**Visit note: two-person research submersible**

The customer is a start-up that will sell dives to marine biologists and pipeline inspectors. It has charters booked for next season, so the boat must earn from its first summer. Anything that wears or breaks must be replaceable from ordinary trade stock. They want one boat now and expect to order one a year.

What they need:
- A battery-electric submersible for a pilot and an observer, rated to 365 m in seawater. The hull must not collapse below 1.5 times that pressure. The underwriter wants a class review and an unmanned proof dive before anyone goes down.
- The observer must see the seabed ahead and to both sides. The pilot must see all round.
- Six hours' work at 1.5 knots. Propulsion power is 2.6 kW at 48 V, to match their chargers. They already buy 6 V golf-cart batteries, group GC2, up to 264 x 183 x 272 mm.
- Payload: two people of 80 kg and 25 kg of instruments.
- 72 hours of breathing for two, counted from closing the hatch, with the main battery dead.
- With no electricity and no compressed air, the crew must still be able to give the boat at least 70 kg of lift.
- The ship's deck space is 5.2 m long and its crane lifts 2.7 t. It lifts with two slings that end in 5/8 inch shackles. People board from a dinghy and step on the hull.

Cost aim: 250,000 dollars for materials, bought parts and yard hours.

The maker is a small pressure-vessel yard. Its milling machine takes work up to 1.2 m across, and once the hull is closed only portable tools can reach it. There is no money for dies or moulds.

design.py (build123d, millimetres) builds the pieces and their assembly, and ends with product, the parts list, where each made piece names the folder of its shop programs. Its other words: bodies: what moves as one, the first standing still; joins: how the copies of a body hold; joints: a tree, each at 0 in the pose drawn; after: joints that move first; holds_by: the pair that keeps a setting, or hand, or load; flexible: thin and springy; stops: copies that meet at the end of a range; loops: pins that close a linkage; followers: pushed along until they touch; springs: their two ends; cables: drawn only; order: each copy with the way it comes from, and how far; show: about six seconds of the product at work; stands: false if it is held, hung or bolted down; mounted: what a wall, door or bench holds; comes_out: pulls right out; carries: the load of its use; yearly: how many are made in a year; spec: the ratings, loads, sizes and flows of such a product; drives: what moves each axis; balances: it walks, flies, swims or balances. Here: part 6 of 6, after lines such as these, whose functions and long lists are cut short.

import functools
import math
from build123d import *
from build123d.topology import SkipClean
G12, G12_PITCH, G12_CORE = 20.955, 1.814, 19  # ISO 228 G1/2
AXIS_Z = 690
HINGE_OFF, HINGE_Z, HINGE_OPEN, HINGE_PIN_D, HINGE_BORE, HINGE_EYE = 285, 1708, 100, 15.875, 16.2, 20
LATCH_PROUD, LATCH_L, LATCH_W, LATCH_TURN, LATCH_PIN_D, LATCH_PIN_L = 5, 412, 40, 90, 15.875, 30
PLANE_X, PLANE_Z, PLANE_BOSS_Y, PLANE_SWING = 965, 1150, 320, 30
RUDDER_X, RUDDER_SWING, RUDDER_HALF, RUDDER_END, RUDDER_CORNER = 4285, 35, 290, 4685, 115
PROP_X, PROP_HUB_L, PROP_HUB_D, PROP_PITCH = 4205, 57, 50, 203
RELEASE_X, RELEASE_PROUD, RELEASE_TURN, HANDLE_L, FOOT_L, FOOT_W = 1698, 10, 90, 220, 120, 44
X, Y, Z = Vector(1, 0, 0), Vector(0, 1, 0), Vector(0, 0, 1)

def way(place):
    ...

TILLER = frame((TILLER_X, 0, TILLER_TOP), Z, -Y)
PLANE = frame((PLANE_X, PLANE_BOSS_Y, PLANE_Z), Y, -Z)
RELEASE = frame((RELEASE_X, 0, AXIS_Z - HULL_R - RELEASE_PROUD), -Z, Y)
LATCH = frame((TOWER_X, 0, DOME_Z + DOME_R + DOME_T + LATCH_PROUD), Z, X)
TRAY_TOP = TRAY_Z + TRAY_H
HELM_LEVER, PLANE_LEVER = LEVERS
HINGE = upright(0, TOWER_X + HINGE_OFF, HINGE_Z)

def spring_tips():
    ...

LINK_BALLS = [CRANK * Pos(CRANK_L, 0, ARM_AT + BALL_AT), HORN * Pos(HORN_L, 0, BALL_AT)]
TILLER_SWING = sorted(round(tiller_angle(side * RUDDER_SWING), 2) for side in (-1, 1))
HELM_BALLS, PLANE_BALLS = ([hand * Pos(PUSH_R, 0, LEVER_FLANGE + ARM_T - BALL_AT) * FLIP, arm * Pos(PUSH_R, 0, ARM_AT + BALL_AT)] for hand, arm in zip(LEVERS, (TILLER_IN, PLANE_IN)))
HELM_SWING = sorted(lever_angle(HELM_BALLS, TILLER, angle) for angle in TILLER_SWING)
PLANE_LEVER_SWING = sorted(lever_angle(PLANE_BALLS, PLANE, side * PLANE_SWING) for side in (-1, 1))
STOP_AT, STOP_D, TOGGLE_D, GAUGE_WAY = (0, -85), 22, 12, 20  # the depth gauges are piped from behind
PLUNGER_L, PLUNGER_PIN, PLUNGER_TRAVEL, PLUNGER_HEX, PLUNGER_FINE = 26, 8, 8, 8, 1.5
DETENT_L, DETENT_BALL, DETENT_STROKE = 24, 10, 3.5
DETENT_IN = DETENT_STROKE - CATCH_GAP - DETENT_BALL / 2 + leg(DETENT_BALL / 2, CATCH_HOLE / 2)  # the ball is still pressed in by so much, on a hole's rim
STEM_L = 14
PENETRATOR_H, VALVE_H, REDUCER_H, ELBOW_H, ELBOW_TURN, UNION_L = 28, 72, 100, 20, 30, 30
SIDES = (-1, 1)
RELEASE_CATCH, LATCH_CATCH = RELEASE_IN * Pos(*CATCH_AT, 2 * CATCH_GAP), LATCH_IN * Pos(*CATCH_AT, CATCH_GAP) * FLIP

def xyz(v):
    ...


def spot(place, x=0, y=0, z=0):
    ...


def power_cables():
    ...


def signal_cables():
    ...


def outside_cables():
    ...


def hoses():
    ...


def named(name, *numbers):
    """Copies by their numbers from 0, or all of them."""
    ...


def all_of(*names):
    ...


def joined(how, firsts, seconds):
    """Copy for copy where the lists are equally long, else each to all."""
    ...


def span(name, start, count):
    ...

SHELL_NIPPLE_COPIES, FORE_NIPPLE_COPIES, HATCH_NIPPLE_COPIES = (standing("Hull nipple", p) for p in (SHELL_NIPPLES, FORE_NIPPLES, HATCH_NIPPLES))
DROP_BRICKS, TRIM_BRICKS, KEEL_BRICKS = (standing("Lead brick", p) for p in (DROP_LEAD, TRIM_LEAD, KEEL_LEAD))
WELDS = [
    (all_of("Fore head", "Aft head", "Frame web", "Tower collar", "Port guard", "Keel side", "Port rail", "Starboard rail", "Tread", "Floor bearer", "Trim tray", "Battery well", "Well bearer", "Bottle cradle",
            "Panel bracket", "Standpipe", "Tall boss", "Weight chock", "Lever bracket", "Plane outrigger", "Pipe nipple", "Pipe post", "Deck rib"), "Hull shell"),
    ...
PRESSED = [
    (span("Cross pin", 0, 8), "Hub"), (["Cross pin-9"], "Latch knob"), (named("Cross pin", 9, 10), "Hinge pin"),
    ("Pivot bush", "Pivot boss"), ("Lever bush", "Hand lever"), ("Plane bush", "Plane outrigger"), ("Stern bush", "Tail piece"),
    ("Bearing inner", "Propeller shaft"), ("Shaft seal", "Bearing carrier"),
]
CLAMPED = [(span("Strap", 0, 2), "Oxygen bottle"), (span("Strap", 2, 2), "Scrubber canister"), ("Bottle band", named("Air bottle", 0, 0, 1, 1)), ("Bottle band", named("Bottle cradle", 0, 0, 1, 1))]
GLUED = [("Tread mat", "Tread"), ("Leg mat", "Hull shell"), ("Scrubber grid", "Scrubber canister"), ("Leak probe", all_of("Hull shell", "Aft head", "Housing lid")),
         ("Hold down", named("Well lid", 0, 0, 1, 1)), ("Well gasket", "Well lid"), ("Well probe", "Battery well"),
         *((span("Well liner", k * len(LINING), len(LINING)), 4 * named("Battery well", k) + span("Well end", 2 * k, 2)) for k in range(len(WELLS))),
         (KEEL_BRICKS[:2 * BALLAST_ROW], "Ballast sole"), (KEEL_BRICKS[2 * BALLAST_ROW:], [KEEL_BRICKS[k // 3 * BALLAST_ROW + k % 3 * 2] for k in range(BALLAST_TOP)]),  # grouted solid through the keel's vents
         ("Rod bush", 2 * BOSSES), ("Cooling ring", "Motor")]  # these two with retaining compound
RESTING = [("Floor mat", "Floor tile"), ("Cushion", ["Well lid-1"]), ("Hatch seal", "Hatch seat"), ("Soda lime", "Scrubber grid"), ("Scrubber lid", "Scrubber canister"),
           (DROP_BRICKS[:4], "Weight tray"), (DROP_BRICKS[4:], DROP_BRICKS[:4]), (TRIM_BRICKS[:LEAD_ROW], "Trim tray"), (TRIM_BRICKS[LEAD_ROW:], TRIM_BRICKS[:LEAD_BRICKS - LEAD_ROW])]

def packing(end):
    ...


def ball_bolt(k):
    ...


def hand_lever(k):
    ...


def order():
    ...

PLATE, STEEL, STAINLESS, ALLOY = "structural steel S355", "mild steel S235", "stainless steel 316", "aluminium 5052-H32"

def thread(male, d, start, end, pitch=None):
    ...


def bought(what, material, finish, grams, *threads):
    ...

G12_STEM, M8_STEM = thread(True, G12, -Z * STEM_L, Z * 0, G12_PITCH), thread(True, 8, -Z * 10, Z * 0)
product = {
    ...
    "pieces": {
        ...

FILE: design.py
        "Toggle nut": bought("panel nut M12 x 1", "brass", "nickel plated", 1.2, thread(False, TOGGLE_D, Z * 0, Z * 2.5, 1)),
        "Penetrator": bought("potted hull penetrator G1/2 with bonded seal, 60 bar, 150 A", STAINLESS, "stainless steel", 110, G12_STEM),
        "Side lamp": bought("underwater twin tube lamp 12 V 35 W, foot for one M8 screw, 60 bar", "aluminium", "black anodised aluminium", 480),
        "Bow lamp": bought("underwater lamp 12 V 50 W, M8 stud, 60 bar", STAINLESS, "stainless steel", 600, M8_STEM),
        "Whip aerial": bought("VHF whip aerial, G1/2 base, 60 bar", STAINLESS, "black plastic", 240, G12_STEM),
        "Stub aerial": bought("beacon stub aerial, G1/2 base, 60 bar", STAINLESS, "black plastic", 140, G12_STEM),
        "Tower compass": bought("oil-filled magnetic compass, M8 stud", "brass", "chrome", 650, M8_STEM),
        "Compass sender": bought("potted fluxgate compass sender 12 V 1 W", "PVC", "grey plastic", 180),
        "Compass display": bought("heading display for a fluxgate sender, 12 V 1 W", "ABS", "black plastic", 130),
        "Barometer": bought("aneroid cabin barometer 0.8 to 1.3 bar", "brass", "black paint", 220),
        "Air monitor": bought("oxygen, carbon dioxide and hydrogen monitor with alarm, 12 V 0.5 W", "ABS", "grey plastic", 200),
        "Leak probe": bought("bilge water probe", "PVC", "black plastic", 15),
        "Well probe": bought("strip water probe, 260 long", "PVC", "black plastic", 15),
        "Depth gauge": bought("Bourdon depth gauge 0 to 600 m, back entry", "brass", "black paint", 520),
        "Air bottle": bought("steel air cylinder 11 L 230 bar with valve, excess-flow shut-off and contents gauge", "steel", "grey paint", 17500),
        "Oxygen bottle": bought("steel oxygen cylinder 11 L 200 bar, its valve with built-in gauge and regulator, 4 bar out, limited to 5 L/min", "steel", "#2d6b3c paint", 18000),
        "Oxygen unit": bought("oxygen flowmeter with needle valve, gauge and two checked inlets, 4 bar, 0 to 3 L/min", "brass", "chrome", 900),
        "Ball valve": bought("high-pressure ball valve G1/2 with bonded seal and hose union, 250 bar", STAINLESS, "stainless steel", 330, G12_STEM),
        "Trim valve": bought("three-way ball valve G1/2 with bonded seal and two hose unions, blow-shut-vent, 250 bar", STAINLESS, "stainless steel", 380, G12_STEM),
        "Relief valve": bought("cabin relief and equalising valve G1/2 with bonded seal and shut-off, lifts at 30 mbar, 60 bar from outside", STAINLESS, "stainless steel", 280, G12_STEM),
        "Hose elbow": bought("swivel hose elbow G1/2 with bonded seal, 250 bar", STAINLESS, "stainless steel", 130, G12_STEM),
        "Pressure reducer": bought("in-line air regulator G1/2, 230 to 55 bar, with a non-return relief valve on a hose union", "brass", "chrome", 520, G12_STEM,
                                   thread(False, G12, Z * REDUCER_H, Z * (REDUCER_H - STEM_L - 2), G12_PITCH)),
        "Bottle selector": bought("three-way ball valve G1/2 with bonded seal and two tube unions, port-shut-starboard, 250 bar", STAINLESS, "stainless steel", 380, G12_STEM),
        "Air gauge": bought("pressure gauge 50, 0 to 100 bar, G1/2 bottom entry", "brass", "chrome", 170, G12_STEM),
        "Scrubber fan": bought("centrifugal blower fan 97 x 94 x 33, 12 V 4 W, 150 Pa, 650 L/min", "pbt, glass-filled", "black plastic", 170),
        "Soda lime": bought("soda lime cartridge 5 L with mesh ends and lifting loop", "soda lime", "white plastic", 4400),  # about 20 person-hours; the spares are stores and are left out
        "Cushion": bought("boat seat cushion 300 x 300 x 90", "foam", "#2f3d55 fabric", 550),
    },
    "bodies": {
        "hull": ["Hull shell-1"],
        "propeller": all_of("Motor rotor", "Key", "Shaft coupling", "Circlip", "Bearing inner", "Propeller shaft", "Propeller", "Propeller washer", "Propeller nut"),
        "rudder": all_of("Rudder", "Rudder hoop", "Rudder knuckle", "Rudder horn", "Rudder pin") + ball_bolt(1),
        "link": ["Steering link-1"] + span("Rod end body", 0, 2) + span("Link jam nut", 0, 2),
        "tiller": all_of("Tiller rod", "Tiller", "Steering crank") + named("Hub", 0, 1) + named("Cross pin", 0, 1) + ["Stop screw-1"] + ball_bolt(0) + ball_bolt(3),
        "helm rod": ["Helm rod-1"] + span("Rod end body", 2, 2) + span("Link jam nut", 2, 2),
        "helm lever": hand_lever(0) + ball_bolt(2),
        "plane": all_of("Plane shaft", "Plane sleeve", "Plane lever", "Plane spar", "Dive plane", "Plane screw") + named("Hub", 2, 3) + named("Cross pin", 2, 3) + ["Stop screw-2"] + ball_bolt(5),
        "plane rod": ["Plane rod-1"] + span("Rod end body", 4, 2) + span("Link jam nut", 4, 2),
        "dive lever": hand_lever(1) + ball_bolt(4),
        "release": all_of("Release rod", "Release handle", "Release foot", "Release plunger", "Plunger nut") + named("Hub", 4, 5, 6) + named("Cross pin", 4, 5, 6) + ["Stop screw-3"],
        "release pin": named("Release pin"),
        "weight": all_of("Weight tray", "Tray end", "Tray bridge") + DROP_BRICKS,
        "hatch": all_of("Hatch ring", "Hatch dome", "Hatch port seat", "Hatch port gasket", "Hatch port disc", "Hatch port ring", "Hatch port screw", "Guard cheek", "Guard bar", "Guard screw",
                        "Hinge arm", "Short boss", "Whip aerial", "Stub aerial", "Transducer", "Relief valve") + HATCH_NIPPLE_COPIES + packing(3) + packing(7) + ["Hinge bar-2", "Quarter quadrant-2", "Clamp knob-2"],
        "latch": all_of("Latch rod", "Latch knob", "Latch bar", "Latch dog", "Dog jam nut", "Latch plunger") + named("Cross pin", 7, 8) + ["Hub-8", "Stop screw-4"],
        "latch ball": named("Latch ball"),
    },
    "joins": [join for how, pairs in (("weld", WELDS), ("press", PRESSED), ("clamp", CLAMPED), ("glue", GLUED), ("rests", RESTING)) for pair in pairs for join in joined(how, *pair)],
    "joints": [
        {"name": "propeller", "type": "hinge", "on": "hull", "moves": "propeller", "at": [PROP_X, 0, AXIS_Z], "axis": [1, 0, 0]},
        {"name": "rudder", "type": "hinge", "on": "hull", "moves": "rudder", "at": [RUDDER_X, 0, AXIS_Z], "axis": [0, 0, 1], "range": [-RUDDER_SWING, RUDDER_SWING], "holds_by": "hand"},
        {"name": "link", "type": "ball", "on": "rudder", "moves": "link", "at": xyz(LINK_BALLS[1].position), "axis": [0, 0, 1]},
        {"name": "tiller", "type": "hinge", "on": "hull", "moves": "tiller", "at": xyz(TILLER.position), "axis": [0, 0, 1], "range": TILLER_SWING, "holds_by": "hand"},
        {"name": "helm lever", "type": "hinge", "on": "hull", "moves": "helm lever", "at": xyz(HELM_LEVER.position), "axis": [0, 1, 0], "range": HELM_SWING, "holds_by": ["Clamp knob-3", "Lever bracket-1"]},
        {"name": "helm rod", "type": "ball", "on": "helm lever", "moves": "helm rod", "at": xyz(HELM_BALLS[0].position), "axis": [0, 1, 0]},
        {"name": "plane", "type": "hinge", "on": "hull", "moves": "plane", "at": xyz(PLANE.position), "axis": [0, 1, 0], "range": [-PLANE_SWING, PLANE_SWING]},
        {"name": "dive lever", "type": "hinge", "on": "hull", "moves": "dive lever", "at": xyz(PLANE_LEVER.position), "axis": [0, 1, 0], "range": PLANE_LEVER_SWING, "holds_by": ["Clamp knob-1", "Lever bracket-2"]},
        {"name": "plane rod", "type": "ball", "on": "dive lever", "moves": "plane rod", "at": xyz(PLANE_BALLS[0].position), "axis": [0, 1, 0]},
        # Open, the hatch lies past centre on its stop bar, and a clamp knob screws into the lug as a stay; the knobs' own turns are left out
        {"name": "hatch", "type": "hinge", "on": "hull", "moves": "hatch", "at": xyz(HINGE.position), "axis": [0, 1, 0], "range": [0, HINGE_OPEN]},
        # Shut or undone, the latch is held by its ball in a hole of the quadrant: 10 to 20 N m take it out, from either side of the hatch.
        # At 90 degrees the hatch seal presses its dogs against the pins
        {"name": "latch", "type": "hinge", "on": "hatch", "moves": "latch", "at": xyz(LATCH.position), "axis": [0, 0, 1], "range": [0, LATCH_TURN], "holds_by": ["Latch ball-1", "Quarter quadrant-2"]},
        {"name": "latch ball", "type": "slide", "on": "latch", "moves": "latch ball", "at": xyz(LATCH_CATCH.position), "axis": [0, 0, -1], "range": [-DETENT_IN, DETENT_STROKE - DETENT_IN]},
        {"name": "release", "type": "hinge", "on": "hull", "moves": "release", "at": xyz(RELEASE.position), "axis": [0, 0, 1], "range": [0, RELEASE_TURN],
         "after": {"release pin": PLUNGER_TRAVEL}, "holds_by": ["Release pin-1", "Quarter quadrant-1"]},
        {"name": "release pin", "type": "slide", "on": "release", "moves": "release pin", "at": xyz(RELEASE_CATCH.position), "axis": [0, 0, 1], "range": [0, PLUNGER_TRAVEL]},
        {"name": "drop", "type": "slide", "on": "hull", "moves": "weight", "at": [RELEASE_X, 0, TRAY_TOP], "axis": [0, 0, -1], "range": [0, 150], "comes_out": True},
    ],
    "loops": [{"between": bodies, "type": "ball", "at": xyz(ball.position), "axis": xyz(way(ball))}
              for bodies, ball in ((["link", "tiller"], LINK_BALLS[0]), (["helm rod", "tiller"], HELM_BALLS[1]), (["plane rod", "plane"], PLANE_BALLS[1]))],
    "followers": [
        {"joint": "drop", "between": ["Tray bridge-1", "Release foot-1"], "toward": 1},  # the ballast hangs on the foot, and falls once that is turned
        {"joint": "latch ball", "between": ["Latch ball-1", "Quarter quadrant-2"], "toward": -1},
    ],
    "stops": [
        *({"joint": "rudder", "at": side * RUDDER_SWING, "between": ["Rudder-1", "Guard ring-1"]} for side in SIDES),
        *({"joint": "tiller", "at": at, "between": ["Stop screw-1", "Tiller quadrant-1"]} for at in TILLER_SWING),
        *({"joint": "plane", "at": side * PLANE_SWING, "between": ["Stop screw-2", "Plane quadrant-1"]} for side in SIDES),
        *({"joint": "helm lever", "at": at, "between": ["Stop screw-1", "Tiller quadrant-1"]} for at in HELM_SWING),
        *({"joint": "dive lever", "at": at, "between": ["Stop screw-2", "Plane quadrant-1"]} for at in PLANE_LEVER_SWING),
        *({"joint": "release", "at": at, "between": ["Stop screw-3", "Quarter quadrant-1"]} for at in (0, RELEASE_TURN)),
        *({"joint": "latch", "at": at, "between": ["Stop screw-4", "Quarter quadrant-2"]} for at in (0, LATCH_TURN)),
        {"joint": "hatch", "at": 0, "between": ["Hatch ring-1", "Hatch seat-1"]},
        {"joint": "hatch", "at": HINGE_OPEN, "between": ["Hinge arm-1", "Hinge bar-1"]},
    ],
    "springs": [{"copy": "Hatch spring-1", "from": ["hatch", xyz(spot(HINGE, *spring_tips()[0]))], "to": ["hull", xyz(spot(HINGE, *spring_tips()[1]))]}],
    "drives": [{"joint": "propeller", "by": ["Motor-1", "Motor rotor-1"], "rated": 25, "peak": 45, "speed": 6000}],
    # 48 V, 65 A (117 A peak): eight batteries in series, in two sealed wells with a link fuse in each, then main fuse, main disconnect, contactor, speed controller, two penetrators, motor.
    #   The throttle goes to the controller's input.
    #   Heavy cable also runs from the disconnect's side of the contactor to the charging socket's fuse and the control fuse, so each light lead starts behind a fuse of its own. Charging is done with the hatch open.
    # 48 V, 10 A: the control fuse feeds the converter, and the contactor's coil through the stop button and the motor's thermostat.
    # 13.8 V, 20 A: the converter feeds the radio, the alarm board and, through four toggle breakers, the bow lamps, each side lamp and the compass display with its sender.
    # 12 V, 1 A: the alarm board feeds scrubber fan, air monitor and telephone, each through a fuse, and reads five leak probes. It runs from the converter, which also floats the reserve battery;
    #   without that it runs from the reserve, through the fifth breaker: 360 Wh, or 72 hours of fan and monitor with 7 of the telephone.
    #   The hull carries no current. Signal and outside leads hold all their cores in one sheath, and the clips of the looms are left out
    # Air: two bottles at 230 bar, each by its own steel line to the selector, which opens one or none; reducer to 55 bar, manifold, two blow valves, hull stop valves, both cones.
    #   The reducer's relief blows overboard, through a stop valve that is wired open. Each cone vents by its pipe, two stop valves beside the tower and the hose between them.
    # Trim: the three-way valve blows the closed tank, or vents it overboard under the port tread; no line opens into the cabin. Water passes a standpipe, its stop valve and the flood valve
    #   beside the pilot, and with both sides open to the sea it runs in by its own head, at about 2 litres a minute.
    # Oxygen: each bottle's own regulator feeds the flowmeter at 4 bar. The relief valve in the hatch keeps the cabin within 30 mbar of the air outside once the boat is up.
    "cables": power_cables() + signal_cables() + outside_cables() + hoses(),
    "order": order(),
    "show": [
        {"move": {"hatch": HINGE_OPEN}, "seconds": 0.9},
        {"move": {"hatch": 0}, "seconds": 0.9},
        {"move": {"latch": LATCH_TURN}, "seconds": 0.5},
        {"move": {"propeller": 1080, "plane": -PLANE_SWING, "rudder": 30}, "seconds": 1.4, "steady": True},
        {"move": {"propeller": 2520, "plane": PLANE_SWING, "rudder": -30}, "seconds": 1.8, "steady": True},
        {"move": {"propeller": 2880, "plane": 0, "rudder": 0}, "seconds": 0.5},
        {"move": {"release pin": PLUNGER_TRAVEL}, "seconds": 0.2},
        {"move": {"release": RELEASE_TURN}, "seconds": 0.6},
    ],
    "balances": True,
    "stands": False,
    "mounted": named("Lifting lug"),
    # pilot, observer, and one who boards
    "carries": [{"on": ["Cushion-1"], "newtons": 1000}, {"on": named("Floor mat"), "newtons": 1000}, {"on": named("Tread mat"), "newtons": 1000}],
    "spec": {"size": [4710, None, None], "grams": 2220000, "volts": 48, "watts": 2600},
}
